**Indoor security patrol robot**

**Who and why**
- A city's property office guards museums, halls and offices at night, and buys by open tender.
- One guard should watch several buildings through robots that patrol alone, record, talk with people and raise alarms, for smoke too.

**What it must do**
- Record video all round. The main camera stands at least 1.4 m up, turns without end, and looks from 15° down to 70° up.
- Carry a 10.1 inch touchscreen with VESA 75 holes, sound both ways and an alarm light.
- Patrol 6 hours per charge at 0.3 m/s; reach 0.8 m/s when called.

**The buildings**
- At most 700 mm wide, 650 deep and 1,800 high; at most 120 kg.
- Ramps of 1:12 and door sills of 10 mm. It avoids people and furniture, and stops at stairs.
- Rooms up to 35 °C.
- Existing docks: two contacts, 40 mm across and 76 mm apart, 200 mm above the floor, standing 80 mm out from the wall; 29 V, up to 70 A. A flat robot must charge too.

**Safety and service**
- A latching emergency stop halts it within 0.5 m from top speed, as does a power failure.
- It stands on a 10° slope facing any way, and doesn't rock when someone pushes the screen with 40 N.
- One person can free a dead robot and push it away. It must not drive in that state.
- Electronics can be reached without taking the body off.

**Making it**
- 120 a year, at a middle price: bids are compared on price, but only after the safety tests.
- We are a small builder of service robots. Tools that pay off only over thousands of pieces are out, and a few people assemble everything by hand.

# The design

**A tall body on a small footprint**

The camera height makes this robot tall, and the doors keep it narrow, so weight has to sit low. I start with the drive. At the limit of 120 kg a 1:12 ramp pulls back with 1,177 × 0.083 = 98 N, and rolling adds perhaps 24 N. On 200 mm wheels that is 12 N m, or 6 N m each for two.

Two driven wheels in the middle, with a castor ahead and one behind, let the robot turn on the spot. Four steered wheels would also do that, but at twice the motors and with steering gear. For the drive I compare worm gearmotors with gearless hub motors. A worm holds the robot for nothing, but nobody can push it when dead. The hub motors give 8 N m rated and 18 peak, run quietly at night and roll freely once their brakes are released. At 573°/s they make 1.0 m/s.

With a rigid axle, a front castor on a 10 mm sill would lift the body 10 × 215/360 = 6 mm at the axle, and the tyres would lose their grip. So the wheels need travel. Separate sprung arms would let the body lean sideways, because both castors stand on the centreline and only the tyres resist roll. I therefore put both hubs on one trailing steel plate, 15 mm thick, pivoted 130 mm ahead of the axle. It swings 6° down and 5.4° up, which is 14 and 12 mm at the axle. The price is that the two wheels can't follow a floor that twists from left to right.

A spring of 13.8 N/mm, pressed from 78 to 56 mm, gives 304 N. With the weight of plate and hubs, the tyres carry about 470 N. A 10 mm sill meets them 44 mm ahead of the axle, only 86 behind the pivot, so their load rises to 470 × 130/86 = 710 N. That takes 710 × 0.044 = 31 N m together, against 36 at peak. The front castor needs a push of 30/40 = 0.75 of its load to climb. Dry floors should give that grip; a wet polished one may not.

Each axle is C45 steel, 20 mm with a 10 mm bore for the motor leads. Three times the static 235 N, at 72 mm from the clamping block, gives about 80 MPa where the flat for the block begins. Even doubled by the notch there, that is about half of C45's yield of 305.

**Frame and skin**

I could let the skin carry everything, but it must come off for service with the robot still standing and wired. So a 12 mm steel base plate carries the running gear, the battery and a welded tower of 25 mm tube. Three 6 mm aluminium decks hold power parts, computer, and screen with network gear. Steel below and aluminium above keep the mass centre at an estimated 422 mm.

The skin is 3 mm ABS, vacuum formed. An injection mould for a piece 1.4 m high is out of the question at 120 a year, and hand-laid glass fibre costs too many hours. A closed barrel couldn't leave its tool, so the body splits into front and rear halves, widest at the seam. Every recess has sloping sides and rounded rims, and windows are routed afterwards. An H-section hides the seam, and six M5 screws in 7 mm holes take up the scatter of formed plastic.

The other pieces follow the same rule of little tooling: flat and bent parts by laser, round hub parts turned, blocks milled, and odd shapes printed. Motors, brakes, castors, bearings, dome and electronics are bought, except two circuit boards of our own.

**Seeing all round**

Four fixed cameras face the four sides. The zoom camera sits under a clear dome with its lens at 1,564 mm. A cable loop would limit its turning, so a slip ring passes the leads through a hollow pan motor. That motor gives 0.15 N m; bringing about 0.4 kg at some 50 mm radius to 90°/s in 0.2 s takes around 0.01. The tilt motor gives 0.03 N m: the 60 g camera, 17 mm off the axis, needs 0.01, and its drum about as much again at most. A pin in an arc stops the tilt at 20° down and 80° up.

A laser scanner looks out low at the front, and five ultrasonic sensors help with glass. Four range sensors under the base watch for stairs.

**Energy, heat and stopping**

Patrol takes 220 W: computer 90, cameras and network 26, wheels 27, their brakes 40 while held open, the rest in many small loads. Six hours from nine tenths of a pack need 1,467 Wh. The dock's 29 V suits eight LiFePO4 cells, 25.6 V. With 60 Ah, 1,536 Wh, the robot would fall short of its six hours once the pack had lost a twentieth, so I choose 80 Ah, 2,048 Wh. Such cells fill about 7 of the 14 litres in the pack's case, and I estimate the pack at 20 kg. The dock itself feeds the charging contactor's coil and the controller, so a flat robot wakes up. A diode keeps the contacts dead elsewhere.

Two fans in the rear hatch blow along the computer's ribs. I estimate 17 l/s, which carries about 20 W/K, so the 114 W in that room warm its air by some 6 K. Slots under the crown let warm air out at the top, where I expect 10 K.

Two stop buttons, one in the rear hatch and one in the front shell, lie in series. Either opens a two-channel relay that removes motor torque and drops both power-off brakes. A lever under the rear hem frees the brakes through two Bowden cables. As it leaves its rest it opens contacts in the same stop circuit, so a freed robot can't drive.

**Cables, assembly and service**

Most leads rise through two grommets in each deck and plug into the units there. The hubs are built first, screwed to the rocker, and the rocker is pinned under the base. Tray, tower and battery follow, then the decks, loaded on the bench. The camera head goes on complete, then the front shell, the rear shell and the hatch. The hatch opens on the power and computer decks, and its leads hang in loops. Changing the battery is slower: the rear shell and the dock bracket must come off.

**Checked against the brief**

- Size: met, about 602 mm over the seam screws, 550 deep, 1,600 high, against 700, 650 and 1,800. Mass: met at 104 kg against 120.
- Main camera: met in height, endless turning and tilt (1.4 m, 15° down and 70° up are asked). The overlap of the fixed cameras is to be tested.
- Screen on VESA 75, speakers, microphone, alarm light and smoke sensor: met.
- Running time: met, 2,048 × 0.9/220 = 8.4 hours on paper, and still 6.7 when the pack has lost a fifth.
- Speed: met, 1.0 m/s against 0.8. Ramp: met, 6 N m per wheel against 8.
- Sill: travel suffices; the torque comes close to the peak, so that and the grip are to be tested. Avoiding people and furniture: to be tested. Stopping at stairs: not shown at top speed. The floor sensors' axes meet the ground some 195 mm ahead of the front castor's contact, and stopping takes 260. They must look farther out, and then be tested.
- Room at 35 °C: about 41 °C round the computer and 45 at the screen by estimate, to be tested.
- Dock: met in place, voltage and current. The full 70 A would fill 1.2 times a 60 Ah pack in an hour, which may be too much for it; of 80 Ah it is 0.9, and I order a pack that its maker rates for charging at 70 A. The contacts lie 46 mm inside the body's rearmost point, and the dock's reach 80. Charging from flat: provided for.
- Stopping: two brakes of 16 N m could give 320 N, but braking takes load off the tyres through the trailing plate. At a friction of 0.6 they give 0.6 × 470/(1 + 0.6 × 84.5/130) = 203 N, so 0.26 m from 1 m/s plus the brakes' delay: met on dry, level floors by this sum, after a power failure too. Down a 1:12 ramp 203 − 85 = 118 N give 0.44 m, and the delay may use up the rest, so the drive must keep to 0.8 m/s there, which gives 0.28. The weight holds 144 N m over the front castor against 203 × 0.422 = 86, but the spring may let the body nod, which is to be tested. Nobody whom the robot drives against can reach the button at the rear, so the second one stands in the front, 940 mm up and 170 mm left of the middle. There the skin curves back, so the button stays within the body's depth and a wall met head-on doesn't press it.
- Slope of 10°: with the rocker held, the mass centre lies 114 mm inside the nearest tipping line, which gives 15°. The rocker gives way, and with the castors turned badly I estimate 11.5°. To be tested, with the grip of the braked tyres.
- Push on the screen: met. With the castor load taken low, at 440 N, less 26 that the push shifts onto the braked tyres, and the rear castor swung forward, 414 × 0.145 = 60 N m holds 46 N at the screen's upper edge, against 40.
- Freeing a dead robot: about 24 N push it on the level, but the lever's hand force isn't shown and must be worked out from the brakes' data. No driving meanwhile: met by the lever's contacts. Access to electronics: missed in part. The hatch serves the power and computer decks, but the network gear, the amplifier and the head driver on the upper deck need the rear shell off. Before release they must move down to the two decks that the hatch serves. Little room is left there, so a layout must first show that all four units fit within reach of the hatch. Screen, cameras, scanner and battery also need a shell off; I have yet to ask the buyer whether that is allowed.
- Volume and tooling: met, as only the two shells need moulds of their own. Price: not costed, which must be done before the bid.

The changes that I call for before release are not yet in the model: it still has the network gear, the amplifier and the head driver on the upper deck, the floor sensors looking 35° down, and no lower speed for ramps.

design.py (build123d, millimetres) builds the pieces and their assembly, and ends with product, the parts list, where each made piece names the folder of its shop programs. Its other words: bodies: what moves as one, the first standing still; joins: how the copies of a body hold; joints: a tree, each at 0 in the pose drawn; flexible: thin and springy; stops: copies that meet at the end of a range; rolls: how it runs on the floor; springs: their two ends; cables: drawn only; order: each copy with the way it comes from, and how far; show: about six seconds of the product at work; along: threaded on before the wire is fixed; yearly: how many are made in a year; spec: the ratings, loads, sizes and flows of such a product; drives: what moves each axis. Part 1 of 4:

FILE: design.py
"""Security patrol robot: 600 x 550 x 1600, two hub motors, two castors, pan-tilt camera under a clear dome."""
import functools
import math

from build123d import *


# ---- Levels of the frame
BASE_Z, BASE_T = 128, 12
BASE_TOP = BASE_Z + BASE_T
DECK_Z, DECK_T = (408, 768, 1118), 6    # aluminium, which keeps the centre of mass low

# ---- Skin
WALL = 3                     # formed ABS
HEM, CROWN = 112, 1518       # lower and upper edge of the shells
SEAM = 0.6                   # half the gap between front and rear shell, which the seam strip fills
HULL = [(60, 244, 226), (225, 260, 245), (440, 276, 262), (700, 287, 273), (900, 291, 275), (1060, 286, 268), (1160, 274, 255),
        (1260, 248, 231), (1360, 203, 191), (1465, 139, 134), (1518, 99, 99), (1545, 76, 79)]    # height, half width, half depth
FIN = [(70, 298, 174, 180), (225, 298, 152, 186), (335, 298, 133, 183), (440, 298, 112, 168), (531, 298, 86, 147),
       (625, 296, 58, 116), (690, 290, 40, 84), (740, 279, 28, 52)]    # height, outer x, half axes of the section
DISH_R, DISH_RIM = 260, 40
DISHES = [(1225, 250, 15), (480, 293, 0)]    # side dishes of camera and sonar: height, deepest x, lean
SCREEN_Z, SCREEN_Y, SCREEN_TILT = 1228, -161, 10
SCREEN_WINDOW = (226, 128, 8.5)    # round the 223.6 x 125.8 of a 10.1 inch panel
SLOT_Z, SLOT_Y, SLOT = 819, -238, (214, 23, 3.5)
# Recesses: height, y and tilt of the floor; its width, height and corner; draft at the sides, top and bottom; rim radius
SCREEN_RECESS = (SCREEN_Z + 2, SCREEN_Y, SCREEN_TILT, 250, 146, 16, 10, 18, 4, 12)
SLOT_RECESS = (SLOT_Z, SLOT_Y, 0, 230, 40, 10, 25, 36, 30, 10)
SCAN_Z, SCAN_H, SCAN_W, SCAN_BACK = 302, 70, (342, 360), -176    # scanner recess: its width below and above
HEM_NOTCH = (180, 84, 32)    # foot, top, height
EYES_Z, EYES_D, EYES_APART = 1039, 68, 31
FRONT_STOP_X, FRONT_STOP_Z = 170, 940    # the front stop button, beside the nose, where a wall met head-on doesn't press it
STRIP_Z, STRIP_H, STRIP_X = 1041, 34, (121, 268)
GRILLE_Z, GRILLE_PITCH, GRILLE_HOLE = 1366, (13, 9.5), 4
GRILLE_ROWS = (7, 7, 7, 6, 5, 4, 3, 2)    # holes in each column, from the middle out
# The rear shell is drawn facing the front and turned round in the assembly
HATCH_Z, HATCH_Y, HATCH, HATCH_OPENING = 712, -214, (240, 556, 14), (196, 512, 10)    # it serves the power deck and the computer deck
HATCH_SCREWS = [(x, z) for x in (-109, 109) for z in (-240, -80, 80, 240)]
BEACON_Z, BEACON_Y, BEACON_PITCH = 1268, -194, 90
VENT_Z, VENT, VENT_PITCH, VENT_ROWS = 1360, (60, 8), (100, 16), 6    # two columns of slots let the warm air out under the crown; the lowest row
DOCK_Z, DOCK_Y, DOCK_PITCH, DOCK_WINDOW = 200, -212, 76, (133, 55, 5.5)
CAMERA_Z, CAMERA_OFF, PORT_D = 1225, 28, 24    # fixed cameras: height, offset from the seam, port
SONAR_Z, SONAR_D, SONAR_REAR = 480, 22, (330, 24)    # sonar probes: height at the sides, hole, height and angle of the rear pair
MOUNT_Z = (BASE_TOP, *(z + DECK_T for z in DECK_Z[1:]))    # the shell mounts' undersides
MOUNT_H, MOUNT_OFF, SEAM_HOLE = 28, 18, 7    # their height, the screws from the seam, and the oversize holes for these
FRONT_RECESSES = (SCREEN_RECESS, SLOT_RECESS)
REAR_RECESSES = ((HATCH_Z, HATCH_Y, 0, HATCH[0] + 14, HATCH[1] + 14, 20, 25, 25, 25, 12), (1245, BEACON_Y, 0, 132, 92, 14, 20, 22, 15, 12),
                 (DOCK_Z, DOCK_Y, 0, 152, 72, 12, 25, 25, 25, 12))


def smooth(rows, z):
    """The row at height z, on a smooth curve through the rows."""
    k = max(0, min(len(rows) - 2, sum(r[0] <= z for r in rows) - 1))
    rate = lambda i: [(q - p) / (rows[i + 1][0] - rows[i][0]) for p, q in zip(rows[i], rows[i + 1])]

    def slope(i):
        if i in (0, len(rows) - 1):
            return rate(min(i, len(rows) - 2))
        below, above = rows[i][0] - rows[i - 1][0], rows[i + 1][0] - rows[i][0]
        return [(p * above + q * below) / (below + above) for p, q in zip(rate(i - 1), rate(i))]

    h = rows[k + 1][0] - rows[k][0]
    t = (z - rows[k][0]) / h
    return [(1 + 2 * t) * (1 - t) ** 2 * a + t * (1 - t) ** 2 * h * p + t * t * (3 - 2 * t) * b + t * t * (t - 1) * h * q
            for a, b, p, q in zip(rows[k], rows[k + 1], slope(k), slope(k + 1))][1:]


def hull_at(z, angle):
    """The hull's outside at height z; angle runs from the nose (0) to the left side (90)."""
    a, b = smooth(HULL, z)
    return Vector(a * math.sin(math.radians(angle)), -b * math.cos(math.radians(angle)), z)


def fin_at(z, angle):
    x, a, b = smooth(FIN, z)
    return Vector(x - a + a * math.sin(math.radians(angle)), -b * math.cos(math.radians(angle)), z)


def normal(surface, z, angle):
    return (surface(z, angle + 0.1) - surface(z, angle - 0.1)).cross(surface(z + 1, angle) - surface(z - 1, angle)).normalized()


def under(surface, z, angle, depth):
    """The point at height z that lies depth under the surface."""
    h = z
    for _ in range(4):
        h = z + depth * normal(surface, h, angle).Z
    p = surface(h, angle) - normal(surface, h, angle) * depth
    return Vector(p.X, p.Y, z)


def lofted(surface, rows, depth, count, first, last, step):
    """A solid through even sections of the surface, depth under it, closed by a chord."""
    wires = []
    for i in range(count):
        z = rows[0][0] + (rows[-1][0] - rows[0][0]) * i / (count - 1)
        angles = range(first, last + 1, step)
        points = [under(surface, z, a, depth) for a in angles]
        wires.append(Wire([Edge.make_spline(points, parameters=[float(a) for a in angles]), Edge.make_line(points[-1], points[0])]))
    return Solid.make_loft(wires)


@functools.cache
def hull(depth=0.0):
    return lofted(hull_at, HULL, depth, 19, -105, 105, 15)


@functools.cache
def fin(depth=0.0):
    return lofted(fin_at, FIN, depth, 10, -36, 108, 12)


def recess(z, y, tilt, width, height, corner, side, top, bottom, rim, grow=0.0):
    """The room of a drafted recess in the front, with its floor's edge rounded; grow thickens it all round."""
    tan, cos = (lambda a: math.tan(math.radians(a))), (lambda a: math.cos(math.radians(a)))
    lean = height / 2 * math.sin(math.radians(tilt))
    with BuildPart() as room:
        for out in (-lean - 10, y + 300):
            high = z + height / 2 * cos(tilt) + (out + lean) * tan(top) + grow / cos(top)
            low = z - height / 2 * cos(tilt) - (out - lean) * tan(bottom) - grow / cos(bottom)
            with BuildSketch(Plane.XZ.offset(out - y)):
                with Locations((0, (high + low) / 2)):
                    RectangleRounded(width + 2 * (out * tan(side) + grow / cos(side)), high - low, corner + out * tan(side) + grow / cos(side))
        loft(ruled=True)
        floor = floor_plane(z, y, tilt).offset(-grow)
        split(bisect_by=floor)
        fillet(room.faces().sort_by(Axis.Y)[-1].edges(), 6 + grow)
    return room.part


def floor_plane(z, y, tilt):
    """The floor of a recess in the front: x across, y up, z toward the viewer."""
    return Plane((0, y, z), (1, 0, 0), (0, -math.cos(math.radians(tilt)), math.sin(math.radians(tilt))))


@functools.cache
def blank(depth=0.0):
    """Hull, fins and side dishes as one solid, depth under the skin, from the nose to past the seam."""
    with BuildPart() as body:
        add(hull(depth))
        add([fin(depth), fin(depth).mirror(Plane.YZ)])
        for z, x, lean in DISHES:
            for side in (1, -1):
                with Locations(Pos(side * x, 0, z) * Rot(0, -side * lean, 0) * Rot(0, 0, -side * 3) * Pos(side * DISH_R, 0, 0) * Rot(90, 0, 0) * Rot(0, 0, 90)):
                    Cylinder(DISH_R + depth, 300, mode=Mode.SUBTRACT)
        with Locations((0, 10, 0)):
            Box(700, 400, 3200, align=(Align.CENTER, Align.MAX, Align.CENTER), mode=Mode.INTERSECT)
        rims = [edge for face in body.faces().filter_by(GeomType.CYLINDER) for edge in face.edges() if edge.center().Y < 9]
        fillet(rims, DISH_RIM - depth)
    return body.part.solid()


@functools.cache
def half_body(recesses, depth=0.0):
    """The blank with its recesses, their rims rounded."""
    body = blank(depth)
    for sizes in recesses:
        body = body.cut(recess(*sizes, grow=depth)).solid()
        face = max(body.faces(), key=lambda f: f.area if f.geom_type != GeomType.PLANE else 0)
        rim = min(face.inner_wires(), key=lambda w: abs(w.bounding_box().center().Z - sizes[0]))
        body = body.fillet(sizes[-1] - depth, rim.edges())
    return body


def half_shell(recesses):
    with BuildPart() as shell:
        add(half_body(recesses))
        with Locations((0, -SEAM, HEM)):
            Box(700, 400, CROWN - HEM, align=(Align.CENTER, Align.MAX, Align.MIN), mode=Mode.INTERSECT)
        add(half_body(recesses, WALL), mode=Mode.SUBTRACT)
    return shell.part


def strip_outline(side, grow=0.0):
    """A light strip as seen from the front; side is 1 at +x."""
    with BuildSketch() as outline:
        with Locations((side * sum(STRIP_X) / 2, STRIP_Z)):
            Rectangle(STRIP_X[1] - STRIP_X[0] + 2 * grow, STRIP_H + 2 * grow)
        fillet(outline.vertices().group_by(Axis.X)[::side][0], 15 + grow)
        fillet(outline.vertices().group_by(Axis.X)[::side][-1], 6.5 + grow)
    return outline.sketch


def grille():
    """Where the sound holes lie, and the way they point."""
    holes = []
    for column in range(1 - len(GRILLE_ROWS), len(GRILLE_ROWS)):
        for row in range(GRILLE_ROWS[abs(column)]):
            z = GRILLE_Z + row * GRILLE_PITCH[1]
            angle = math.degrees(math.asin(column * GRILLE_PITCH[0] / smooth(HULL, GRILLE_Z)[0]))
            holes.append((hull_at(z, angle), normal(hull_at, z, angle)))
    return holes


def scan_outline(grow=0.0):
    with BuildSketch() as outline:
        low, high, h = SCAN_W[0] / 2 + grow, SCAN_W[1] / 2 + grow, SCAN_H / 2 + grow
        Polygon((-low, -h), (low, -h), (high, h), (-high, h), align=None)
        fillet(outline.vertices(), 8 + grow)
    return Pos(0, SCAN_Z) * outline.sketch


def notch_outline():
    foot, top, high = HEM_NOTCH
    with BuildSketch() as outline:
        Polygon((-foot / 2 - 14, HEM - 10), (foot / 2 + 14, HEM - 10), (top / 2, HEM + high), (-top / 2, HEM + high), align=None)
        fillet(outline.vertices().group_by(Axis.Y)[-1], 40)
    return outline.sketch


def front_windows():
    """The windows that are cut from straight ahead, in x and z."""
    w, h, r = SCREEN_WINDOW
    return {"screen": Pos(0, SCREEN_Z) * RectangleRounded(w, h * math.cos(math.radians(SCREEN_TILT)), r), "slot": Pos(0, SLOT_Z) * RectangleRounded(*SLOT),
            "sonar": Pos(0, EYES_Z) * Circle(EYES_D / 2 + 0.3), "scanner": scan_outline(), "notch": notch_outline(),
            "left light": strip_outline(1), "right light": strip_outline(-1)}


def make_front_shell():
    windows = list(front_windows().values())
    cuts = [extrude(Plane.XZ * window, 300, dir=(0, -1, 0)) for window in windows]
    cuts += [Solid.make_cylinder(GRILLE_HOLE / 2, 10, Plane(at + way * 2, z_dir=-way)) for at, way in grille()]
    cuts += [Solid.make_cylinder(BUTTON_HOLE / 2, 10, Plane(at + way * 3, z_dir=-way)) for at, way in [front_stop_spot()]]
    with BuildPart() as shell:
        add(half_shell(FRONT_RECESSES))
        add(cuts, mode=Mode.SUBTRACT)
    return shell.part


def on_skin(start, way, depth=0.0):
    """Where a ray from outside meets the blank, and the normal there."""
    at, out = min(blank(depth).find_intersection_points(Axis(start, way)), key=lambda hit: (hit[0] - Vector(start)).length)
    return at, out


@functools.cache
def side_spot(z, off):
    return on_skin((400, -off, z), (-1, 0, 0))


@functools.cache
def front_stop_spot():
    return on_skin((FRONT_STOP_X, -400, FRONT_STOP_Z), (0, 1, 0))


def both_sides(spot):
    return [tuple(Vector(side * v.X, v.Y, v.Z) for v in spot) for side in (1, -1)]


def port_spots():
    return both_sides(side_spot(CAMERA_Z, CAMERA_OFF)) + [(Vector(0, BEACON_Y, CAMERA_Z), Vector(0, -1, 0))]


def sonar_spots():
    return both_sides(side_spot(SONAR_Z, CAMERA_OFF)) + both_sides((hull_at(*SONAR_REAR), normal(hull_at, *SONAR_REAR)))


def seam_spots():
    return [spot for z in MOUNT_Z for spot in both_sides(side_spot(z + MOUNT_H / 2 + 3, MOUNT_OFF))]


def rear_holes():
    """Place, outward direction and diameter of the rear shell's drilled holes."""
    flat = [(x, HATCH_Y, HATCH_Z + z, 4.5) for x, z in HATCH_SCREWS]
    flat += [(side * BEACON_PITCH / 2, BEACON_Y, BEACON_Z, 4.5) for side in (1, -1)] + [(0, BEACON_Y, BEACON_Z, 8)]
    return ([(*spot, PORT_D) for spot in port_spots()] + [(*spot, SONAR_D) for spot in sonar_spots()] + [(*spot, SEAM_HOLE) for spot in seam_spots()]
            + [(Vector(x, y, z), Vector(0, -1, 0), d) for x, y, z, d in flat])


def rear_windows():
    return {"hatch": Pos(0, HATCH_Z) * RectangleRounded(*HATCH_OPENING), "dock": Pos(0, DOCK_Z) * RectangleRounded(*DOCK_WINDOW)}


def rear_vents():
    return [Pos(x, z) * SlotOverall(*VENT) for row in range(VENT_ROWS) for x, z in grid(VENT_PITCH[0], 0, 0, VENT_Z + row * VENT_PITCH[1])]


def make_rear_shell():
    cuts = [extrude(Plane.XZ * window, 300) for window in (*rear_windows().values(), *rear_vents())]
    cuts += [Solid.make_cylinder(d / 2, 10, Plane(at + way * 3, z_dir=-way)) for at, way, d in rear_holes()]
    with BuildPart() as shell:
        add(half_shell(REAR_RECESSES))
        add(cuts, mode=Mode.SUBTRACT)
    return shell.part


# ---- Shared shapes
UP, DOWN = (Align.CENTER, Align.CENTER, Align.MIN), (Align.CENTER, Align.CENTER, Align.MAX)
PITCH = {3: 0.5, 4: 0.7, 5: 0.8, 6: 1.0, 8: 1.25}
CLEAR = {3: 3.4, 4: 4.5, 5: 5.5, 6: 6.6, 8: 9}
GLUE = 0.1    # bond line
EDGE_BREAK = 0.3    # on both faces of hatch, base plate and rocker, and at the mouths of the dowels' seats


def seat(at, way):
    """A place whose z points along way."""
    return Location(Plane(Vector(at), z_dir=Vector(way)))


def around(radius, count, first=0):
    return [(radius * math.cos(math.radians(first + 360 * k / count)), radius * math.sin(math.radians(first + 360 * k / count))) for k in range(count)]


def grid(dx, dy, x=0, y=0):
    return [(x + i * dx / 2, y + j * dy / 2) for i in ((-1, 1) if dx else (0,)) for j in ((-1, 1) if dy else (0,))]


def on_plane(place, spots):
    return [tuple((place * Pos(x, y)).position)[:2] for x, y in spots]


def eased(profile):
    """The corners of a profile; a third number chamfers that corner."""
    points = []
    for k, (r, z, *edge) in enumerate(profile):
        for other in (profile[k - 1], profile[(k + 1) % len(profile)]) if edge else ():
            far = math.dist((r, z), other[:2])
            points.append((r + (other[0] - r) * edge[0] / far, z + (other[1] - z) * edge[0] / far))
        points += [] if edge else [(r, z)]
    return points


def revolved(profile):
    with BuildPart() as body:
        with BuildSketch(Plane.XZ):
            Polygon(*eased(profile), align=None)
        revolve(axis=Axis.Z)
    return body.part


def ring(outer, inner, height, z=0):
    return revolved([(inner / 2, z), (outer / 2, z), (outer / 2, z + height), (inner / 2, z + height)])


def pins(spots, d, z0, z1):
    """Cylinders along z, for holes and bosses."""
    return [Solid.make_cylinder(d / 2, abs(z1 - z0), Plane((x, y, min(z0, z1)))) for x, y in spots]


def flange(t, angle, length, width, corner=4):
    """A bend of inside radius t at x = 0 and the leg beyond it; a positive angle folds up."""
    turn = Axis((0, 0, 2 * t if angle > 0 else -t), (0, -1 if angle > 0 else 1, 0))
    with BuildPart() as leg:
        Box(length, width, t, align=(Align.MIN, Align.CENTER, Align.MIN))
        fillet(leg.edges().filter_by(Axis.Z).group_by(Axis.X)[-1], corner)
    return Solid.revolve(leg.faces().sort_by(Axis.X)[0], abs(angle), turn).fuse(leg.part.solid().rotate(turn, abs(angle)))


def plate(outline, t, corner=0, holes=(), windows=()):
    """A flat piece: its outline, round holes as (spots, diameter), and windows."""
    with BuildPart() as part:
        with BuildSketch() as sketch:
            add(outline)
            if corner:
                fillet(sketch.vertices(), corner)
            for spots, d in holes:
                with Locations(*spots):
                    Circle(d / 2, mode=Mode.SUBTRACT)
            for window in windows:
                add(window, mode=Mode.SUBTRACT)
        extrude(amount=t)
    return part.part


def slab(width, depth, t, corner=0, holes=()):
    """A rectangular plate."""
    with BuildSketch() as outline:
        Rectangle(width, depth)
    return plate(outline.sketch, t, corner, holes)


def quartered(points):
    """An outline that is symmetric both ways, from its corners at +x, +y."""
    half = [(x, -y) for x, y in points[::-1]] + points
    return Polygon(*half, *[(-x, -y) for x, y in half], align=None)


# ---- Standard parts
HEADS = {"ISO4762": {3: (5.5, 3), 4: (7, 4), 5: (8.5, 5), 6: (10, 6), 8: (13, 8)}, "ISO7380": {3: (5.7, 1.65), 4: (7.6, 2.2), 5: (9.5, 2.75)},
         "ISO10642": {4: (8.96, 2.48)}, "UNC": {3.51: (5.74, 3.5)}, "TAPPING": {2.2: (4.2, 1.83), 2.9: (5.5, 2.41), 4.8: (9.1, 3.98)}}


@functools.cache
def make_screw(name):
    kind, size = name.split()
    d, length = (float(v) for v in size.lstrip("M").split("x"))
    across, high = HEADS[kind][d]
    r, big, tip = d / 2, across / 2, min(0.12 * d, 0.6)
    shank = [(0, -length), (0.1 * d, -length), (r, 0.8 * d - length)] if kind == "TAPPING" else [(0, -length), (r, -length, tip)]
    cap = [(r, 0), (big, 0), (big, high, 0.1 * d), (0, high)]
    head = {"ISO4762": cap, "UNC": cap, "ISO10642": [(r, -high), (big, 0), (0, 0)],
            "ISO7380": [(r, 0), (big, 0), (big, 0.15 * high), (0.9 * big, 0.4 * high), (0.7 * big, 0.75 * high), (0.4 * big, high), (0, high)],
            "TAPPING": [(r, 0), (big, 0), (big, 0.58 * high), (0.66 * big, high), (0, high)]}[kind]
    with BuildPart() as screw:
        add(revolved(shank + head))
        with BuildSketch(Plane.XY.offset(head[-1][1])):
            RegularPolygon((0.4 if kind == "ISO4762" else 0.3) * d, 6, major_radius=False)
        extrude(amount=-0.55 * high, mode=Mode.SUBTRACT)
    return screw.part


def make_rod(d, length):
    """A threaded rod or a set screw."""
    return revolved([(0, -length), (d / 2, -length, 0.1 * d), (d / 2, 0), (0, 0)])


def make_dowel(d, length):
    return revolved([(0, 0), (d / 2, 0, 0.1 * d), (d / 2, length, 0.1 * d), (0, length)])


def make_nut(d, flats, high):
    with BuildPart() as nut:
        with BuildSketch():
            RegularPolygon(flats / 2, 6, major_radius=False)
            Circle(d / 2, mode=Mode.SUBTRACT)
        extrude(amount=high)
    return nut.part


def make_lock_nut():
    with BuildPart() as nut:
        add(make_nut(6, 10, 5.2))
        add(revolved([(3, 5.2), (4.7, 5.2), (4, 7), (3, 7)]))
    return nut.part


def make_bearing(bore, outside, width, outer):
    """The outer ring with its balls and seals, or the inner ring."""
    land = bore + 0.32 * (outside - bore)
    a, b = (land / 2 + 0.05, outside / 2) if outer else (bore / 2, land / 2)
    return revolved([(a, 0), (b, 0, 0.3), (b, width, 0.3), (a, width)] if outer else [(a, 0, 0.3), (b, 0), (b, width), (a, width, 0.3)])


def make_clip(groove, outside, t, gap):
    with BuildPart() as clip:
        add(ring(outside, groove, t))
        Box(outside, gap, t, align=(Align.MIN, Align.CENTER, Align.MIN), mode=Mode.SUBTRACT)
    return clip.part


def make_standoff():
    with BuildPart() as standoff:
        with BuildSketch():
            RegularPolygon(2.75, 6, major_radius=False)
        extrude(amount=STANDOFF)
        Cylinder(1.5, 6, align=DOWN)
        add(pins([(0, 0)], 3, 2, STANDOFF), mode=Mode.SUBTRACT)
    return standoff.part


def make_flanged_bush(bore, length):
    r = bore / 2
    return revolved([(r, 1 - length), (r + 1, 1 - length, 0.5), (r + 1, 0), (r + 4, 0), (r + 4, 1), (r, 1, 0.3)])


def make_grommet():
    return revolved([(16, -2.2), (19.5, -2.2), (21.4, -0.8), (21.4, 0), (20, 0), (20, DECK_T), (24, DECK_T), (24, DECK_T + 2.2), (16, DECK_T + 2.2)])


P_CLIP_D = 6  # diameter of the cable, pipe or hose that it holds
P_CLIP_W = 12  # width of the steel band
P_CLIP_T = 0.8  # thickness of the band
P_CLIP_LINER = 1.5  # thickness of the rubber under the band
P_CLIP_BEND = 1.5  # inner radius of the upper leg's bend
P_CLIP_HOLE = 5.3  # screw hole
P_CLIP_HX = 11.5  # from the bundle's axis to the screw
P_CLIP_END = 17.5  # from the bundle's axis to the legs' end
P_CLIP_RUN = 4.0  # straight rubber on the lower leg
P_CLIP_ARC = 275  # how far the rubber goes round the loop
P_CLIP_WIDE = 14.4  # width over the rubber


def make_p_clip_band():
    r, b = P_CLIP_D / 2 + P_CLIP_LINER + P_CLIP_T / 2, P_CLIP_BEND + P_CLIP_T / 2  # to the middle of the band: the loop, the upper leg's bend
    zl, zu = r + P_CLIP_T / 2, 1.5 * P_CLIP_T + 0.2
    fall = math.asin((zl - zu - b) / (r + b))
    xb = (r + b) * math.cos(fall)
    deg = math.degrees(fall)
    with BuildPart() as band:
        with BuildLine(Plane.XZ) as path:
            Line((P_CLIP_END, P_CLIP_T / 2), (0, P_CLIP_T / 2))
            CenterArc((0, zl), r, -90, -270 - deg)
            CenterArc((xb, zu + b), b, 180 - deg, 90 + deg)
            Line((xb, zu), (P_CLIP_END, zu))
        with BuildSketch(Plane(origin=(P_CLIP_END, 0, P_CLIP_T / 2), x_dir=(0, 1, 0), z_dir=(-1, 0, 0))):
            Rectangle(P_CLIP_W, P_CLIP_T)
        sweep(path=path.line)
        with Locations((P_CLIP_HX, 0)):
            Cylinder(P_CLIP_HOLE / 2, 10, mode=Mode.SUBTRACT)
        fillet(band.edges().filter_by(Axis.Z).group_by(Axis.X)[-1], 0.4 * P_CLIP_W)  # the legs' rounded ends
    return band.part


def make_p_clip_liner():
    r = P_CLIP_D / 2 + P_CLIP_LINER  # the band's inside
    zl = r + P_CLIP_T
    with BuildPart() as liner:
        with BuildSketch(Plane.YZ) as channel:  # a channel that grips the band's edges
            with Locations((0, (P_CLIP_T + P_CLIP_LINER - 0.8) / 2)):
                Rectangle(P_CLIP_WIDE, P_CLIP_T + P_CLIP_LINER + 0.8)
            with Locations((0, P_CLIP_T / 2)):
                Rectangle(P_CLIP_W + 0.1, P_CLIP_T + 0.1, mode=Mode.SUBTRACT)
            with Locations((0, -0.5)):
                Rectangle(P_CLIP_W - 4, 1.2, mode=Mode.SUBTRACT)
        extrude(amount=P_CLIP_RUN)
        revolve(channel.sketch, axis=Axis((0, 0, zl), (0, 1, 0)), revolution_arc=P_CLIP_ARC)
        split(bisect_by=Plane.XY)  # the screw presses the lips flat on the face below
    return liner.part


# ---- Hub motor: z runs outward along the axle from the middle of the tyre, y up
TRACK, WHEEL_D, TYRE_W = 404, 200, 54
RIM_D, RIM_BORE, RIM_HALF, TYRE_BORE = 164, 146, 22, 160    # the tyre is stretched onto the rim
COVER_D, COVER_FACE, COVER_SPIGOT, BOSS_END = 170, 27, 19.5, 12
COVER_SCREWS, BRAKE_HUB_SCREWS, READER_SCREWS, BRAKE_SCREWS = around(77.5, 6), around(30, 3, 90), grid(0, 20, 36), grid(72, 0)
INNER_BEARING, OUTER_BEARING = (20, 42, 12), (17, 35, 10)
AXLE_END, BRAKE_BACK, SEAL_FACE, AXLE_FLAT, CARRIER_AT, WEB_TOP = -112, -72, -33, 8, -4, 2
KEY, KEY_AT, LEAD_HOLE, LEAD_AT, AXLE_BORE = (6, 14, 7.5), 4, 7, -8, 10    # key: width, length, its floor from the axis
STATOR_D, STATOR_BORE, STACK, SLOTS, POLES = 135, 96, 24, 27, 30
BLOCK_W, BLOCK_LOW, BLOCK_HIGH = 96, -7.5, 20    # the block draws the axle's flat onto the rocker; its screws take 7 N m
BLOCK_BACK, BLOCK_EYE, BLOCK_DOWEL = AXLE_END - 4, 17, 5    # the axle's end stops on the wall round the eye
CLIP_AT, CLIP_TAP, CLIP_LEGS = -100, (10, 13), 1.8    # P-clip of the leads: place, depth of thread and hole, both legs
CORE_D, END_FLOAT = 2.4, 0.2
CLAMP_AT, READER_H = (AXLE_END + BRAKE_BACK) / 2, 13.5
CLAMP_SCREWS, CLAMP_DOWELS = grid(40, 20, 0, CLAMP_AT), grid(55, 0, 0, CLAMP_AT)    # in x and z; the dowels set the wheel's toe
DOWEL_SLOT = (6, BLOCK_DOWEL + 0.02, 8)    # the second dowel stands in a slot that points at the first: length, width, depth
AXLE = [(AXLE_BORE / 2, AXLE_END, 0.5), (9.98, AXLE_END, 0.5), (9.98, -36), (10, -35), (10, -BOSS_END), (13, -BOSS_END, 0.3), (13, CARRIER_AT, 0.3), (11.02, CARRIER_AT),
        (11.02, BOSS_END - END_FLOAT, 0.5), (8.5, BOSS_END - END_FLOAT), (8.5, 22, 0.8), (0, 22), (0, -3), (AXLE_BORE / 2, -4.8)]
CARRIER = [(11, CARRIER_AT, 0.5), (44, CARRIER_AT), (44, -13.5, 0.5), (50, -13.5, 0.3), (50, -STACK / 2, 0.3), (47.97, -STACK / 2), (47.97, WEB_TOP, 0.8), (19, WEB_TOP), (19, 11.5, 0.5), (11, 11.5, 0.5)]
MAGNET_HALF, RIM_LAND = STACK / 2 + 1, (142, -19)    # the magnets stop on a land: its bore, and where it ends
RIM = [(RIM_BORE / 2, -RIM_HALF, 0.6), (RIM_D / 2, -RIM_HALF, 0.8), (RIM_D / 2, RIM_HALF, 0.8), (RIM_BORE / 2, RIM_HALF, 0.6),
       (RIM_BORE / 2, -MAGNET_HALF), (RIM_LAND[0] / 2, -MAGNET_HALF), (RIM_LAND[0] / 2, RIM_LAND[1]), (RIM_BORE / 2, RIM_LAND[1])]
RIM_TAP, RIM_DRILL = 13, 16
COVER_EDGE = [(72.97, COVER_SPIGOT, 0.6), (72.97, RIM_HALF), (COVER_D / 2, RIM_HALF, 0.3), (COVER_D / 2, COVER_FACE, 0.5)]
# Bearing seats N7, key seat P9
KEY_SEAT = 5.98
# The brake's hub is piloted on the cover and its body on the axle; the disc floats on the hub's hexagon, so end float leaves its gap alone
BRAKE_PILOT, BRAKE_HEXAGON, BRAKE_DISC, BRAKE_GAP, BRAKE_FLANGE = 72, 28, (-54, -49), 0.2, -41
RELEASE_AT, BOWDEN_D = (72, -64), 4    # eye of the release lever, in y and z
OUTER_COVER = [(0, 23.5), (12.5, 23.5), (12.5, 22), (17.49, 22), (17.49, BOSS_END, 0.6), (22.97, BOSS_END, 0.5), (22.97, COVER_SPIGOT), *COVER_EDGE, (0, COVER_FACE)]
INNER_COVER = [(17.5, SEAL_FACE, 0.8), (17.5, -24), (20.99, -24), (20.99, -BOSS_END, 0.6), (25, -BOSS_END, 0.5), (25, -COVER_SPIGOT),
               *[(r, -z, *edge) for r, z, *edge in COVER_EDGE], (42, -COVER_FACE), (BRAKE_PILOT / 2, SEAL_FACE + 3), (BRAKE_PILOT / 2, SEAL_FACE, 0.4)]
WEB_LEAD, WEB_HOLE, KEYWAY_TO, COUNTERSINK = [(0, -32)], 14, KEY[2] + KEY[0] + 0.3, 9


def make_hub_axle():
    with BuildPart() as axle:
        add(revolved(AXLE))
        with Locations((0, -AXLE_FLAT, AXLE_END)):
            Box(20, 5, BRAKE_BACK - AXLE_END, align=(Align.CENTER, Align.MAX, Align.MIN), mode=Mode.SUBTRACT)
        with BuildSketch(Plane.XZ.offset(KEY[2])):
            with Locations((0, KEY_AT)):
                SlotOverall(KEY[1], KEY_SEAT, rotation=90)
        extrude(amount=6, mode=Mode.SUBTRACT)
        with Locations(seat((0, 0, LEAD_AT), (0, -1, 0))):
            Cylinder(LEAD_HOLE / 2, 14, align=UP, mode=Mode.SUBTRACT)
    return axle.part


def make_axle_key():
    with BuildPart() as key:
        with BuildSketch(Plane.XZ.offset(KEY[2])):
            with Locations((0, KEY_AT)):
                SlotOverall(KEY[1], KEY[0], rotation=90)
        extrude(amount=KEY[0])
    return key.part


def make_stator_carrier():
    with BuildPart() as carrier:
        add(revolved(CARRIER))
        Box(KEY[0], KEYWAY_TO, 30, align=(Align.CENTER, Align.MAX, Align.CENTER), mode=Mode.SUBTRACT)
        add(pins(READER_SCREWS, 3, CARRIER_AT, WEB_TOP) + pins(WEB_LEAD, WEB_HOLE, CARRIER_AT, WEB_TOP), mode=Mode.SUBTRACT)
    return carrier.part


def make_hub_stator():
    with BuildPart() as stator:
        with BuildSketch(Plane.XY.offset(-STACK / 2)):
            Circle(STATOR_D / 2)
            Circle(STATOR_BORE / 2, mode=Mode.SUBTRACT)
            with PolarLocations(STATOR_D / 2 - 6, SLOTS, 180 / SLOTS):
                Rectangle(15, 2, mode=Mode.SUBTRACT)
        extrude(amount=STACK)
        with PolarLocations(59.5, SLOTS):    # coils
            Box(10, 9.5, STACK + 8)
    return stator.part


def make_hub_magnets():
    with BuildPart() as magnets:
        add(ring(RIM_BORE - 0.1, STATOR_D + 1.2, 2 * MAGNET_HALF, -MAGNET_HALF))
        with PolarLocations(STATOR_D / 2 + 1, POLES):
            Box(5, 1.5, 2 * MAGNET_HALF, mode=Mode.SUBTRACT)
    return magnets.part


def make_hub_rim():
    with BuildPart() as rim:
        add(revolved(RIM))
        for end in (1, -1):
            add(pins(COVER_SCREWS, 4, end * RIM_HALF, end * (RIM_HALF - RIM_TAP)), mode=Mode.SUBTRACT)
            add(pins(COVER_SCREWS, 3.3, end * RIM_HALF, end * (RIM_HALF - RIM_DRILL)), mode=Mode.SUBTRACT)
    return rim.part


def make_tyre():
    with BuildPart() as tyre:
        with BuildSketch(Plane.XZ) as section:
            with Locations((TYRE_BORE / 2, 0)):
                Rectangle((WHEEL_D - TYRE_BORE) / 2, TYRE_W, align=(Align.MIN, Align.CENTER))
            fillet(section.vertices().group_by(Axis.X)[-1], 7)
            with Locations(*grid(0, RIM_HALF + COVER_FACE + 1, RIM_D / 2)):
                Rectangle(COVER_D - RIM_D + 1, COVER_FACE - RIM_HALF + 1, mode=Mode.SUBTRACT)
            with Locations(*grid(0, 20, WHEEL_D / 2)):
                Rectangle(5, 3, mode=Mode.SUBTRACT)
        revolve(axis=Axis.Z)
    return tyre.part


def cover(profile, end):
    with BuildPart() as disc:
        add(revolved(profile))
        with Locations(*[seat((x, y, end * COVER_FACE), (0, 0, end)) for x, y in COVER_SCREWS]):
            CounterSinkHole(CLEAR[4] / 2, COUNTERSINK / 2, 6, 90)
    return disc.part


def make_outer_cover():
    return cover(OUTER_COVER, 1)


def make_inner_cover():
    with BuildPart() as disc:
        add(cover(INNER_COVER, -1))
        add(pins(BRAKE_HUB_SCREWS, CLEAR[4], SEAL_FACE, -COVER_SPIGOT), mode=Mode.SUBTRACT)
    return disc.part


def make_shaft_seal():
    """Drawn free: the lip is smaller than the axle, the rubber jacket larger than its seat."""
    return revolved([(9.7, 4.5), (12, 2), (12, 0), (17.6, 0), (17.6, 7, 0.5), (16, 7), (16, 1.5), (13.2, 1.5), (13.2, 6), (11, 6), (9.7, 5.2)])


def make_wire_seal():
    """Closes the axle's bore round the four leads; drawn free."""
    with BuildPart() as plug:
        add(revolved([(0, -2), (7, -2), (7, 0), (AXLE_BORE / 2 + 0.3, 0), (AXLE_BORE / 2 + 0.3, 8, 0.8), (0, 8)]))
        add(pins(grid(CORE_D + 0.1, CORE_D + 0.1), CORE_D, -2, 8), mode=Mode.SUBTRACT)
    return plug.part


def make_encoder_ring():
    return ring(56, 46, COVER_SPIGOT - BOSS_END, BOSS_END)


def make_encoder_reader():
    return plate(Pos(35, 0) * Rectangle(12, 28), READER_H, 1.5, [(READER_SCREWS, CLEAR[3])])


def make_brake_body():
    back, front = BRAKE_DISC[0] - BRAKE_GAP, BRAKE_DISC[1] + BRAKE_GAP
    with BuildPart() as body:
        add(revolved([(10.03, BRAKE_BACK, 0.5), (51.5, BRAKE_BACK, 1), (51.5, -56), (47, -56), (47, -48), (51.5, -48), (51.5, -43, 1), (18, -43),
                      (18, front), (41, front), (41, back), (18, back), (18, -58), (10.03, -58, 0.5)]))
        add(pins(BRAKE_SCREWS, 6, BRAKE_BACK, BRAKE_BACK + 13), mode=Mode.SUBTRACT)
        with Locations((0, 50, RELEASE_AT[1]), (0, 50, BRAKE_BACK + 3)):    # release lever, and the stop of its cable's sheath
            Box(10, 28, 3, align=(Align.CENTER, Align.MIN, Align.CENTER))
        add(pins([(0, RELEASE_AT[0])], BOWDEN_D, BRAKE_BACK, BRAKE_BACK + 5), mode=Mode.SUBTRACT)
    return body.part


def make_brake_hub():
    with BuildPart() as hub:
        add(revolved([(11, SEAL_FACE), (11, -46), (17, -46), (17, BRAKE_FLANGE), (39, BRAKE_FLANGE), (39, SEAL_FACE + 2),
                      (BRAKE_PILOT / 2 + 0.02, SEAL_FACE + 2), (BRAKE_PILOT / 2 + 0.02, SEAL_FACE)]))
        with BuildSketch(Plane.XY.offset(-46)):
            RegularPolygon(BRAKE_HEXAGON / 2, 6, major_radius=False)
            Circle(11, mode=Mode.SUBTRACT)
        extrude(amount=-10)
        add(pins(BRAKE_HUB_SCREWS, 4, SEAL_FACE, BRAKE_FLANGE), mode=Mode.SUBTRACT)
    return hub.part


def make_brake_disc():
    with BuildPart() as disc:
        with BuildSketch(Plane.XY.offset(BRAKE_DISC[0])):
            Circle(40)
            RegularPolygon(BRAKE_HEXAGON / 2 + 0.04, 6, major_radius=False, mode=Mode.SUBTRACT)
        extrude(amount=BRAKE_DISC[1] - BRAKE_DISC[0])
    return disc.part


def make_axle_block():
    with BuildPart() as block:
        with BuildSketch(Plane.XY.offset(BLOCK_BACK)):
            with Locations((0, BLOCK_LOW)):
                Rectangle(BLOCK_W, BLOCK_HIGH - BLOCK_LOW, align=(Align.CENTER, Align.MIN))
            Circle(BLOCK_EYE / 2, mode=Mode.SUBTRACT)
            with Locations(*BRAKE_SCREWS):
                Circle(CLEAR[6] / 2, mode=Mode.SUBTRACT)
        extrude(amount=BRAKE_BACK - BLOCK_BACK)
        add(pins([(0, 0)], INNER_BEARING[0], AXLE_END, BRAKE_BACK), mode=Mode.SUBTRACT)
        for spots, d in ((CLAMP_SCREWS, 8), (CLAMP_DOWELS[:1], BLOCK_DOWEL)):
            with Locations(*[seat((x, BLOCK_HIGH, z), (0, 1, 0)) for x, z in spots]):
                Hole(d / 2, BLOCK_HIGH - BLOCK_LOW)
        with BuildSketch(Plane.XZ.offset(-BLOCK_LOW)):
            with Locations(CLAMP_DOWELS[1]):
                SlotOverall(*DOWEL_SLOT[:2])
        extrude(amount=-DOWEL_SLOT[2], mode=Mode.SUBTRACT)
        with Locations(*[seat((side * BLOCK_W / 2, P_CLIP_HX, CLIP_AT), (side, 0, 0)) for side in (1, -1)]):
            CounterBoreHole((5 - PITCH[5]) / 2, 2.5, *CLIP_TAP)
    return block.part


# ---- Castors, both bolted rigidly under the base: the plate's top is z = 0, the wheel trails at +y
CASTOR = dict(d=100, w=45, high=BASE_Z, plate=(100, 85, 3), holes=(80, 60), bolt=8, trail=35, race=64)
CASTOR_Y = 180


def make_castor_plate(c):
    t = c["plate"][2]
    with BuildPart() as top:
        add(Pos(0, 0, -t) * slab(*c["plate"], 7, [(grid(*c["holes"]), CLEAR[c["bolt"]])]))
        add(revolved([(0, -t), (0.36 * c["race"], -t), (0.46 * c["race"], -t - 4.4), (6, -t - 4.4), (6, -t - 12.2), (9, -t - 12.2), (7, -t - 15), (0, -t - 15)]))    # upper race and king pin
    return top.part


def make_castor_fork(c):
    top, axle, inside = -c["plate"][2] - 9, (c["trail"], c["d"] / 2 - c["high"]), c["w"] + 7
    with BuildPart() as fork:
        with BuildSketch(Plane.XZ):
            with Locations((0, top - c["high"])):
                RectangleRounded(inside + 6, 2 * c["high"], 7)
                RectangleRounded(inside, 2 * c["high"] - 6, 4, mode=Mode.SUBTRACT)
        extrude(amount=c["d"], both=True)
        with BuildSketch(Plane.YZ) as side:
            Polygon((-c["race"] / 2, top), (-c["race"] / 2, top - 9), (axle[0] - 6, axle[1] - 12), (axle[0] + 14, axle[1] - 12), (c["race"] / 2, top), align=None)
            fillet(side.vertices().group_by(Axis.Y)[0], 8)
        extrude(amount=c["d"], both=True, mode=Mode.INTERSECT)
        with Locations((0, 0, top)):
            Cone(c["race"] / 2, 0.46 * c["race"], 4.5, align=UP)
            Cylinder(6.05, 12, mode=Mode.SUBTRACT)
        with BuildSketch(Plane.YZ):
            with Locations(axle):
                Circle(5)
        extrude(amount=inside / 2 + 3, both=True)
        for side in (1, -1):
            with BuildSketch(Plane((side * (inside / 2 + 3), *axle), z_dir=(side, 0, 0))):
                RegularPolygon(7.5, 6, major_radius=False)
            extrude(amount=5)
    return fork.part


def make_castor_wheel(c):
    r, half = c["d"] / 2, c["w"] / 2
    side = [(5.05, half + 3.3), (10, half + 3.3), (10, half - 5), (r - 14, half - 5), (r - 12, half), (r - 4, half), (r - 1.2, half - 1.2), (r, half - 4)]
    with BuildPart() as wheel:
        with Locations(Pos(0, c["trail"], r - c["high"]) * Rot(0, 90, 0)):
            add(revolved(side + [(x, -z) for x, z in side[::-1]]))
    return wheel.part


# ---- Rocker: one trailing plate carries both hub motors, and a spring presses it down
# The spring gives 304 N at 13.8 N/mm; with the 18 kg of rocker and hubs the tyres carry half the robot, from 14 of droop to 12 of bump.
# The other half stays on the castors, 145 ahead of the axle and 215 behind it, and holds the body level against 95 N m rearward.
ROCKER_T, ROCKER_SWING = 15, (-6, 5.4)
ROCKER_Z = WHEEL_D / 2 - AXLE_FLAT - ROCKER_T
ARM_X, ARM_W, PIVOT_Y, PIVOT_Z = 114, 30, -130, ROCKER_Z + ROCKER_T / 2
AXLE_SCREWS, AXLE_DOWELS = ([(side * (TRACK / 2 + z), x) for side in (1, -1) for x, z in spots] for spots in (CLAMP_SCREWS, CLAMP_DOWELS))
HANGER_T, HANGER_L, EAR_EDGE = 6, 58, 12    # the pivot lies EAR_EDGE from the ears' front and lower edge
HANGER_HALF, HANGER_H = ARM_W / 2 + 1.2 + HANGER_T, BASE_Z - PIVOT_Z + EAR_EDGE
HANGER_Z, HANGER_HOLES = BASE_Z - HANGER_T, grid(0, 34, 0, 19)    # from the pivot
HANGER_SCREWS = [(side * ARM_X, PIVOT_Y + y) for side in (1, -1) for _, y in HANGER_HOLES]
POST_L, SPRING_D, SPRING_WIRE, SPRING_FITTED, SPRING_FREE, SPRING_COILS = 80, 34, 4, 56, 78, 7
PIN_D, BUSH_SEAT = 10, 12
PIN_GROOVE = (2 * HANGER_HALF + 0.5, 1.05)
ROCKER_PIN = [(0, -3), (7.5, -3, 0.5), (7.5, 0), (4.97, 0), (4.97, PIN_GROOVE[0]), (4, PIN_GROOVE[0]), (4, sum(PIN_GROOVE)), (4.97, sum(PIN_GROOVE)), (4.97, 50, 0.8), (0, 50)]
SEAT_T, SPRING_WELL, SEAT_SCREWS = 3, 40, around(28, 3, 90)
SEAT_FLOOR = BASE_Z - SEAT_T - SPRING_FITTED - ROCKER_Z    # from the rocker's underside
SEAT_LOW = SEAT_FLOOR - SEAT_T
SPRING_SEAT = [(9, SEAT_LOW), (36, SEAT_LOW, 0.5), (36, 0), (19.7, 0), (19.7, 3, 0.5), (17.5, 3, 0.5), (17.5, SEAT_FLOOR), (9, SEAT_FLOOR)]
SPRING_GUIDE = [(5.5, -8), (12, -8, 0.8), (12, -SEAT_T), (17, -SEAT_T), (17, 0), (4.25, 0), (4.25, -SEAT_T), (5.5, -SEAT_T)]
STOP_WASHER, PAD_T = (30, 10.5, 2.5), 3    # the droop stop: a washer and a rubber pad on the spring post's head
STOP_Z = BASE_Z - SEAT_T - POST_L
BUMP, BUMPS = (30, 20, 10), grid(80, 0, 0, 24)    # rubber buffers, which stop the rocker before its blocks reach the battery tray: diameter, height, stud


def make_rocker():
    inner, outer, nose = ARM_X - ARM_W / 2, ARM_X + ARM_W / 2, PIVOT_Y - 11
    side = [(60, -42), (inner, -81), (inner, nose), (outer, nose), (outer, 42)]
    with BuildPart() as rocker:
        with BuildSketch() as outline:
            Polygon(*side, *[(-x, y) for x, y in side[::-1]], align=None)
            fillet(outline.vertices(), 5)
            Circle(SPRING_WELL / 2, mode=Mode.SUBTRACT)
        extrude(amount=ROCKER_T)
        add(pins(AXLE_SCREWS, CLEAR[8], 0, ROCKER_T) + pins(AXLE_DOWELS, BLOCK_DOWEL, 0, ROCKER_T) + pins(SEAT_SCREWS, 6, 0, ROCKER_T), mode=Mode.SUBTRACT)
        with Locations(seat((0, PIVOT_Y, PIVOT_Z - ROCKER_Z), (1, 0, 0))):
            Cylinder(PIN_D / 2, 2 * outer, mode=Mode.SUBTRACT)
    return rocker.part


def make_rocker_hanger():
    """A fork over one arm of the rocker; the pivot lies at y = 0."""
    middle = HANGER_L / 2 - EAR_EDGE
    with BuildPart() as hanger:
        with Locations((0, middle, HANGER_T)):
            Box(2 * HANGER_HALF, HANGER_L, HANGER_H, align=DOWN)
        with Locations((0, middle, 0)):
            Box(2 * (HANGER_HALF - HANGER_T), HANGER_L, HANGER_H, align=DOWN, mode=Mode.SUBTRACT)
        add(pins(HANGER_HOLES, CLEAR[6], 0, HANGER_T), mode=Mode.SUBTRACT)
        with Locations(seat((0, 0, PIVOT_Z - HANGER_Z), (1, 0, 0))):
            Cylinder(BUSH_SEAT / 2, 2 * HANGER_HALF, mode=Mode.SUBTRACT)
    return hanger.part


def make_rocker_pin():
    return revolved(ROCKER_PIN)


def make_spring_seat():
    with BuildPart() as cup:
        add(revolved(SPRING_SEAT))
        add(pins(SEAT_SCREWS, CLEAR[6], SEAT_LOW, 0), mode=Mode.SUBTRACT)
    return cup.part


def make_spring_guide():
    return revolved(SPRING_GUIDE)


def make_rocker_spring():
    return ring(SPRING_D, SPRING_D - 2 * SPRING_WIRE, SPRING_FITTED)


def make_spring_post():
    with BuildPart() as post:
        add(revolved([(0, 13), (4, 13, 0.6), (4, 0), (5, 0), (5, -POST_L), (8, -POST_L), (8, -POST_L - 7, 0.7), (0, -POST_L - 7)]))
        with BuildSketch(Plane.XY.offset(-POST_L - 7)):
            RegularPolygon(2.5, 6, major_radius=False)
        extrude(amount=4, mode=Mode.SUBTRACT)
    return post.part


def make_droop_pad():
    """Drawn free: its bore grips the post."""
    return plate(Circle(STOP_WASHER[0] / 2), PAD_T, 0, [([(0, 0)], 9.4)])


def make_bump_pad():
    d, high, stud = BUMP
    return revolved([(0, -high), (d / 2, -high), (d / 2, 0), (4, 0), (4, stud, 0.6), (0, stud)])


# ---- Under the base: four floor sensors, and the lever that frees both brakes by Bowden cables
FLOOR_SENSOR, FLOOR_SCREWS, FLOOR_LEAD = (24, 20, 14), grid(36, 0), 10    # each looks 35 degrees down, out under the hem, for drops and low obstacles
FLOOR_PLACES = [Rot(0, 0, turn) * Pos(side * 108, -174, BASE_Z) * Rot(0, 0, side * 20) for turn in (0, 180) for side in (1, -1)]
LEVER_AT, LEVER_DROP, LEVER, LEVER_SCREWS = Pos(-152, 132, BASE_Z), 26, (10, 70, 12), grid(36, 0, 0, -10)    # its pivot under the base; the handle
LEVER_WALL, LEVER_INLETS, LEVER_EAR = -14, (-10, -18), 3
LEVER_SWITCH, LEVER_OUTLET = (12, 16, 20), (21, 6, -LEVER_DROP)    # the handle forces two contacts open as it leaves its rest: their case, and where its lead leaves


def make_floor_sensor():
    w, d, h = FLOOR_SENSOR
    with BuildPart() as sensor:
        add(Pos(0, 0, -2) * slab(w + 22, d - 6, 2, 4, [(FLOOR_SCREWS, CLEAR[4])]))
        with BuildSketch(Plane.YZ):
            Polygon((d / 2, 0), (-d / 2, 0), (-d / 2, -4), (7 - d / 2, -h), (d / 2, -h), align=None)
        extrude(amount=w / 2, both=True)
        Cylinder(FLOOR_LEAD / 2 - 0.3, BASE_T + 2, align=UP)    # the lead's sleeve
    return sensor.part


def make_release_base():
    w, _, h = LEVER
    with BuildPart() as base:
        add(Pos(0, 0, -LEVER_EAR) * slab(50, -2 * LEVER_WALL + 4, LEVER_EAR, 4, [(LEVER_SCREWS, CLEAR[5])]))
        with Locations((0, 0, -LEVER_EAR)):
            Box(w + 8, -2 * LEVER_WALL, LEVER_DROP + h - LEVER_EAR, align=DOWN)
        with Locations((0, -h / 2, h / 2 - LEVER_DROP)):
            Box(w + 0.4, 40, 40, align=(Align.CENTER, Align.MIN, Align.MAX), mode=Mode.SUBTRACT)
        with Locations(seat((0, 0, -LEVER_DROP), (1, 0, 0))):
            Cylinder(2.5, w + 2)
        with Locations(LEVER_OUTLET):
            Box(*LEVER_SWITCH, align=(Align.MAX, Align.CENTER, Align.CENTER))
    return base.part


def make_release_lever():
    w, long, h = LEVER
    with BuildPart() as lever:
        with BuildSketch(Plane.YZ):
            with Locations(((long - h / 2) / 2, -LEVER_DROP)):
                SlotOverall(long + h / 2, h)
            with Locations((0, -LEVER_DROP)):
                Circle(2.55, mode=Mode.SUBTRACT)
        extrude(amount=w / 2, both=True)
    return lever.part


# ---- Base, battery and tower
BASE_OUTLINE = (155, 172, 228, 286)    # corner x, y; reach in y, in x
POST_AT, TUBE, FOOT_T, FOOT_PITCH = 142.5, (25, 2.5, 4), 6, 54    # tube: side, wall, corner
RAIL, RAIL_HOLES, RAIL_TAP = (10, 20), 180, (12, 15)    # flat bar on edge; depth of thread and hole
RAIL_L, POST_H = 2 * POST_AT - TUBE[0], DECK_Z[-1] - BASE_TOP - FOOT_T
POSTS = grid(2 * POST_AT, 2 * POST_AT)

FOOT_SCREWS = [spot for x, y in POSTS for spot in grid(FOOT_PITCH, 0, x, y)]
MOUNT_X, MOUNT_PITCH, MOUNT_HOLE = (268, 266, 248), 32, 6.6    # oversize holes, by which the front shell is set
BATTERY, BATTERY_Y, THIN, BRACKET_T = (200, 330, 220), 5, 2, 4
RUNNER, RUNNER_X, RUNNER_HOLES = (26, 320, 5), 66, [(0, y) for y in (-120, 10, 120)]    # the battery slides in on two runners between two walls
RUNNERS, RUNNER_SINK = grid(2 * RUNNER_X, 0, 0, BATTERY_Y), 0.3
TRAY_SCREWS = [(x, y + v) for x, y in RUNNERS for _, v in RUNNER_HOLES]
BATTERY_Z = BASE_TOP + THIN + RUNNER[2]
BATTERY_TOP = BATTERY_Z + BATTERY[2]
BAR_Y, ROD_PITCH, ROD_L, BAR_T = 86, 226, 250, 5
RODS = grid(ROD_PITCH, 0, 0, BAR_Y)
PLUG, PLUG_NOSE, PLUG_Z = (48, 21, 45), (40, 14, 20), 200    # touch-proof plug on the battery's rear face, which is also the isolator
PLUG_Y = (BATTERY[1] + PLUG[1]) / 2
DOCK_T, DOCK_FACE, DOCK_STOP = 3, 207, BATTERY_Y + BATTERY[1] / 2 + 0.5    # the dock bracket's rear face, and its front face, which stops the battery
DOCK_FOOT = grid(132, 0, 0, (DOCK_FACE + DOCK_STOP) / 2)
SCAN_STAND, SCAN_FOOT = -166, grid(120, 0, 0, -192)    # rear face and screws of the scanner's bracket


def mount_screws(level):
    return [spot for side in (1, -1) for spot in grid(0, MOUNT_PITCH, side * MOUNT_X[level])]


def make_base_plate():
    x, y, nose, side = BASE_OUTLINE
    with BuildSketch() as outline:
        with BuildLine():
            for s in (1, -1):
                ThreePointArc((-s * x, -s * y), (0, -s * nose), (s * x, -s * y))
                ThreePointArc((s * x, -s * y), (s * side, 0), (s * x, s * y))
        make_face()
    well = [(82, 72), (169, 72), (169, 104), (235, 104)]    # room for a wheel, its brake, block and leads to rise in
    with BuildSketch() as wheel_well:
        Polygon(*[(u, -v) for u, v in well], *well[::-1], align=None)
        fillet(wheel_well.vertices(), 6)
    castors = [spot for end in (1, -1) for spot in grid(*CASTOR["holes"], 0, end * CASTOR_Y)]
    sensors, leads = ([spot for place in FLOOR_PLACES for spot in on_plane(place, spots)] for spots in (FLOOR_SCREWS, [(0, 0)]))
    return plate(outline.sketch, BASE_T, 0, [(FOOT_SCREWS + castors + BUMPS + [(0, 0)], 8), (HANGER_SCREWS + RODS + DOCK_FOOT, 6), (on_plane(LEVER_AT, LEVER_SCREWS), 5),
                                             (TRAY_SCREWS + sensors, 4), (mount_screws(0), MOUNT_HOLE), (SCAN_FOOT, CLEAR[5]), (leads, FLOOR_LEAD)],
                 [wheel_well.sketch, Rot(0, 0, 180) * wheel_well.sketch])


def make_battery_tray():
    half, front, wall = BATTERY[0] / 2 - 1, BATTERY_Y - BATTERY[1] / 2 + 1.5, (26, 308)    # the side walls' height and length
    with BuildPart() as tray:
        with BuildSketch() as floor:
            with Locations((0, BATTERY_Y)):
                RectangleRounded(2 * half - 6, 2 * (BATTERY_Y - front) - 6, 3)
                Rectangle(2 * half, wall[1])
                RectangleRounded(80, 260, 10, mode=Mode.SUBTRACT)
            with Locations((0, front)):
                Rectangle(160, 6, align=(Align.CENTER, Align.MIN))
            with Locations(*TRAY_SCREWS):
                Circle(CLEAR[4] / 2, mode=Mode.SUBTRACT)
        extrude(amount=THIN)
        add([Pos(0, BATTERY_Y, 0) * Rot(0, 0, turn) * Pos(half, 0, 0) * flange(THIN, 90, *wall, 16) for turn in (0, 180)])
        add(Pos(0, front, 0) * Rot(0, 0, -90) * flange(THIN, 90, wall[0], 160))
    return tray.part


def make_battery_runner():
    with BuildPart() as runner:
        add(slab(*RUNNER, 8))
        with Locations(*[(x, y, RUNNER[2]) for x, y in RUNNER_HOLES]):
            CounterSinkHole(CLEAR[4] / 2, COUNTERSINK / 2 + RUNNER_SINK, RUNNER[2], 90)
    return runner.part


def make_battery_pad():
    return slab(190, 30, PAD_T, 3)


def make_battery():
    rear = BATTERY[1] / 2
    with BuildPart() as battery:
        Box(*BATTERY, align=UP)
        fillet(battery.edges(), 6)
        with Locations((0, -110, BATTERY[2])):    # sunk grip
            Box(110, 40, 14, align=DOWN, mode=Mode.SUBTRACT)
        with Locations((0, rear, 105)):    # sunk handle, by which it is drawn out
            Box(120, 80, 64, mode=Mode.SUBTRACT)
        with Locations((0, rear - 8, 105)):
            Cylinder(7, 124, rotation=(0, 90, 0))
        with Locations((0, PLUG_Y, PLUG_Z)):    # socket
            Box(*PLUG, align=DOWN)
            Box(*PLUG_NOSE, align=DOWN, mode=Mode.SUBTRACT)
    return battery.part


def make_battery_plug():
    with BuildPart() as plug:
        Box(*PLUG, align=UP)
        fillet(plug.edges().filter_by(Axis.Z).group_by(Axis.Y)[-1], 3)
        Box(PLUG_NOSE[0] + 0.04, PLUG_NOSE[1] + 0.04, PLUG_NOSE[2], align=DOWN)    # tight in its socket
        chamfer(plug.edges().group_by(Axis.Z)[0], 1)
    return plug.part


def make_battery_bar():
    return slab(ROD_PITCH + 22, 30, BAR_T, 4, [(grid(ROD_PITCH, 0), CLEAR[6])])


def make_post():
    side, wall, corner = TUBE
    with BuildPart() as post:
        with BuildSketch():
            RectangleRounded(side, side, corner)
            RectangleRounded(side - 2 * wall, side - 2 * wall, corner - wall, mode=Mode.SUBTRACT)
        extrude(amount=POST_H)
    return post.part


def make_rail():
    with BuildPart() as rail:
        Box(RAIL_L, *RAIL)
        with Locations(*[(x, y, RAIL[1] / 2) for x, y in grid(RAIL_HOLES, 0)]):
            CounterBoreHole((5 - PITCH[5]) / 2, 2.5, *RAIL_TAP)
    return rail.part


def make_post_foot():
    return slab(FOOT_PITCH + 22, 36, FOOT_T, 8, [(grid(FOOT_PITCH, 0), CLEAR[8])])


# ---- Decks and what they carry
SIDE_RAIL_SCREWS, END_RAIL_SCREWS = grid(2 * POST_AT, RAIL_HOLES), grid(RAIL_HOLES, 2 * POST_AT)
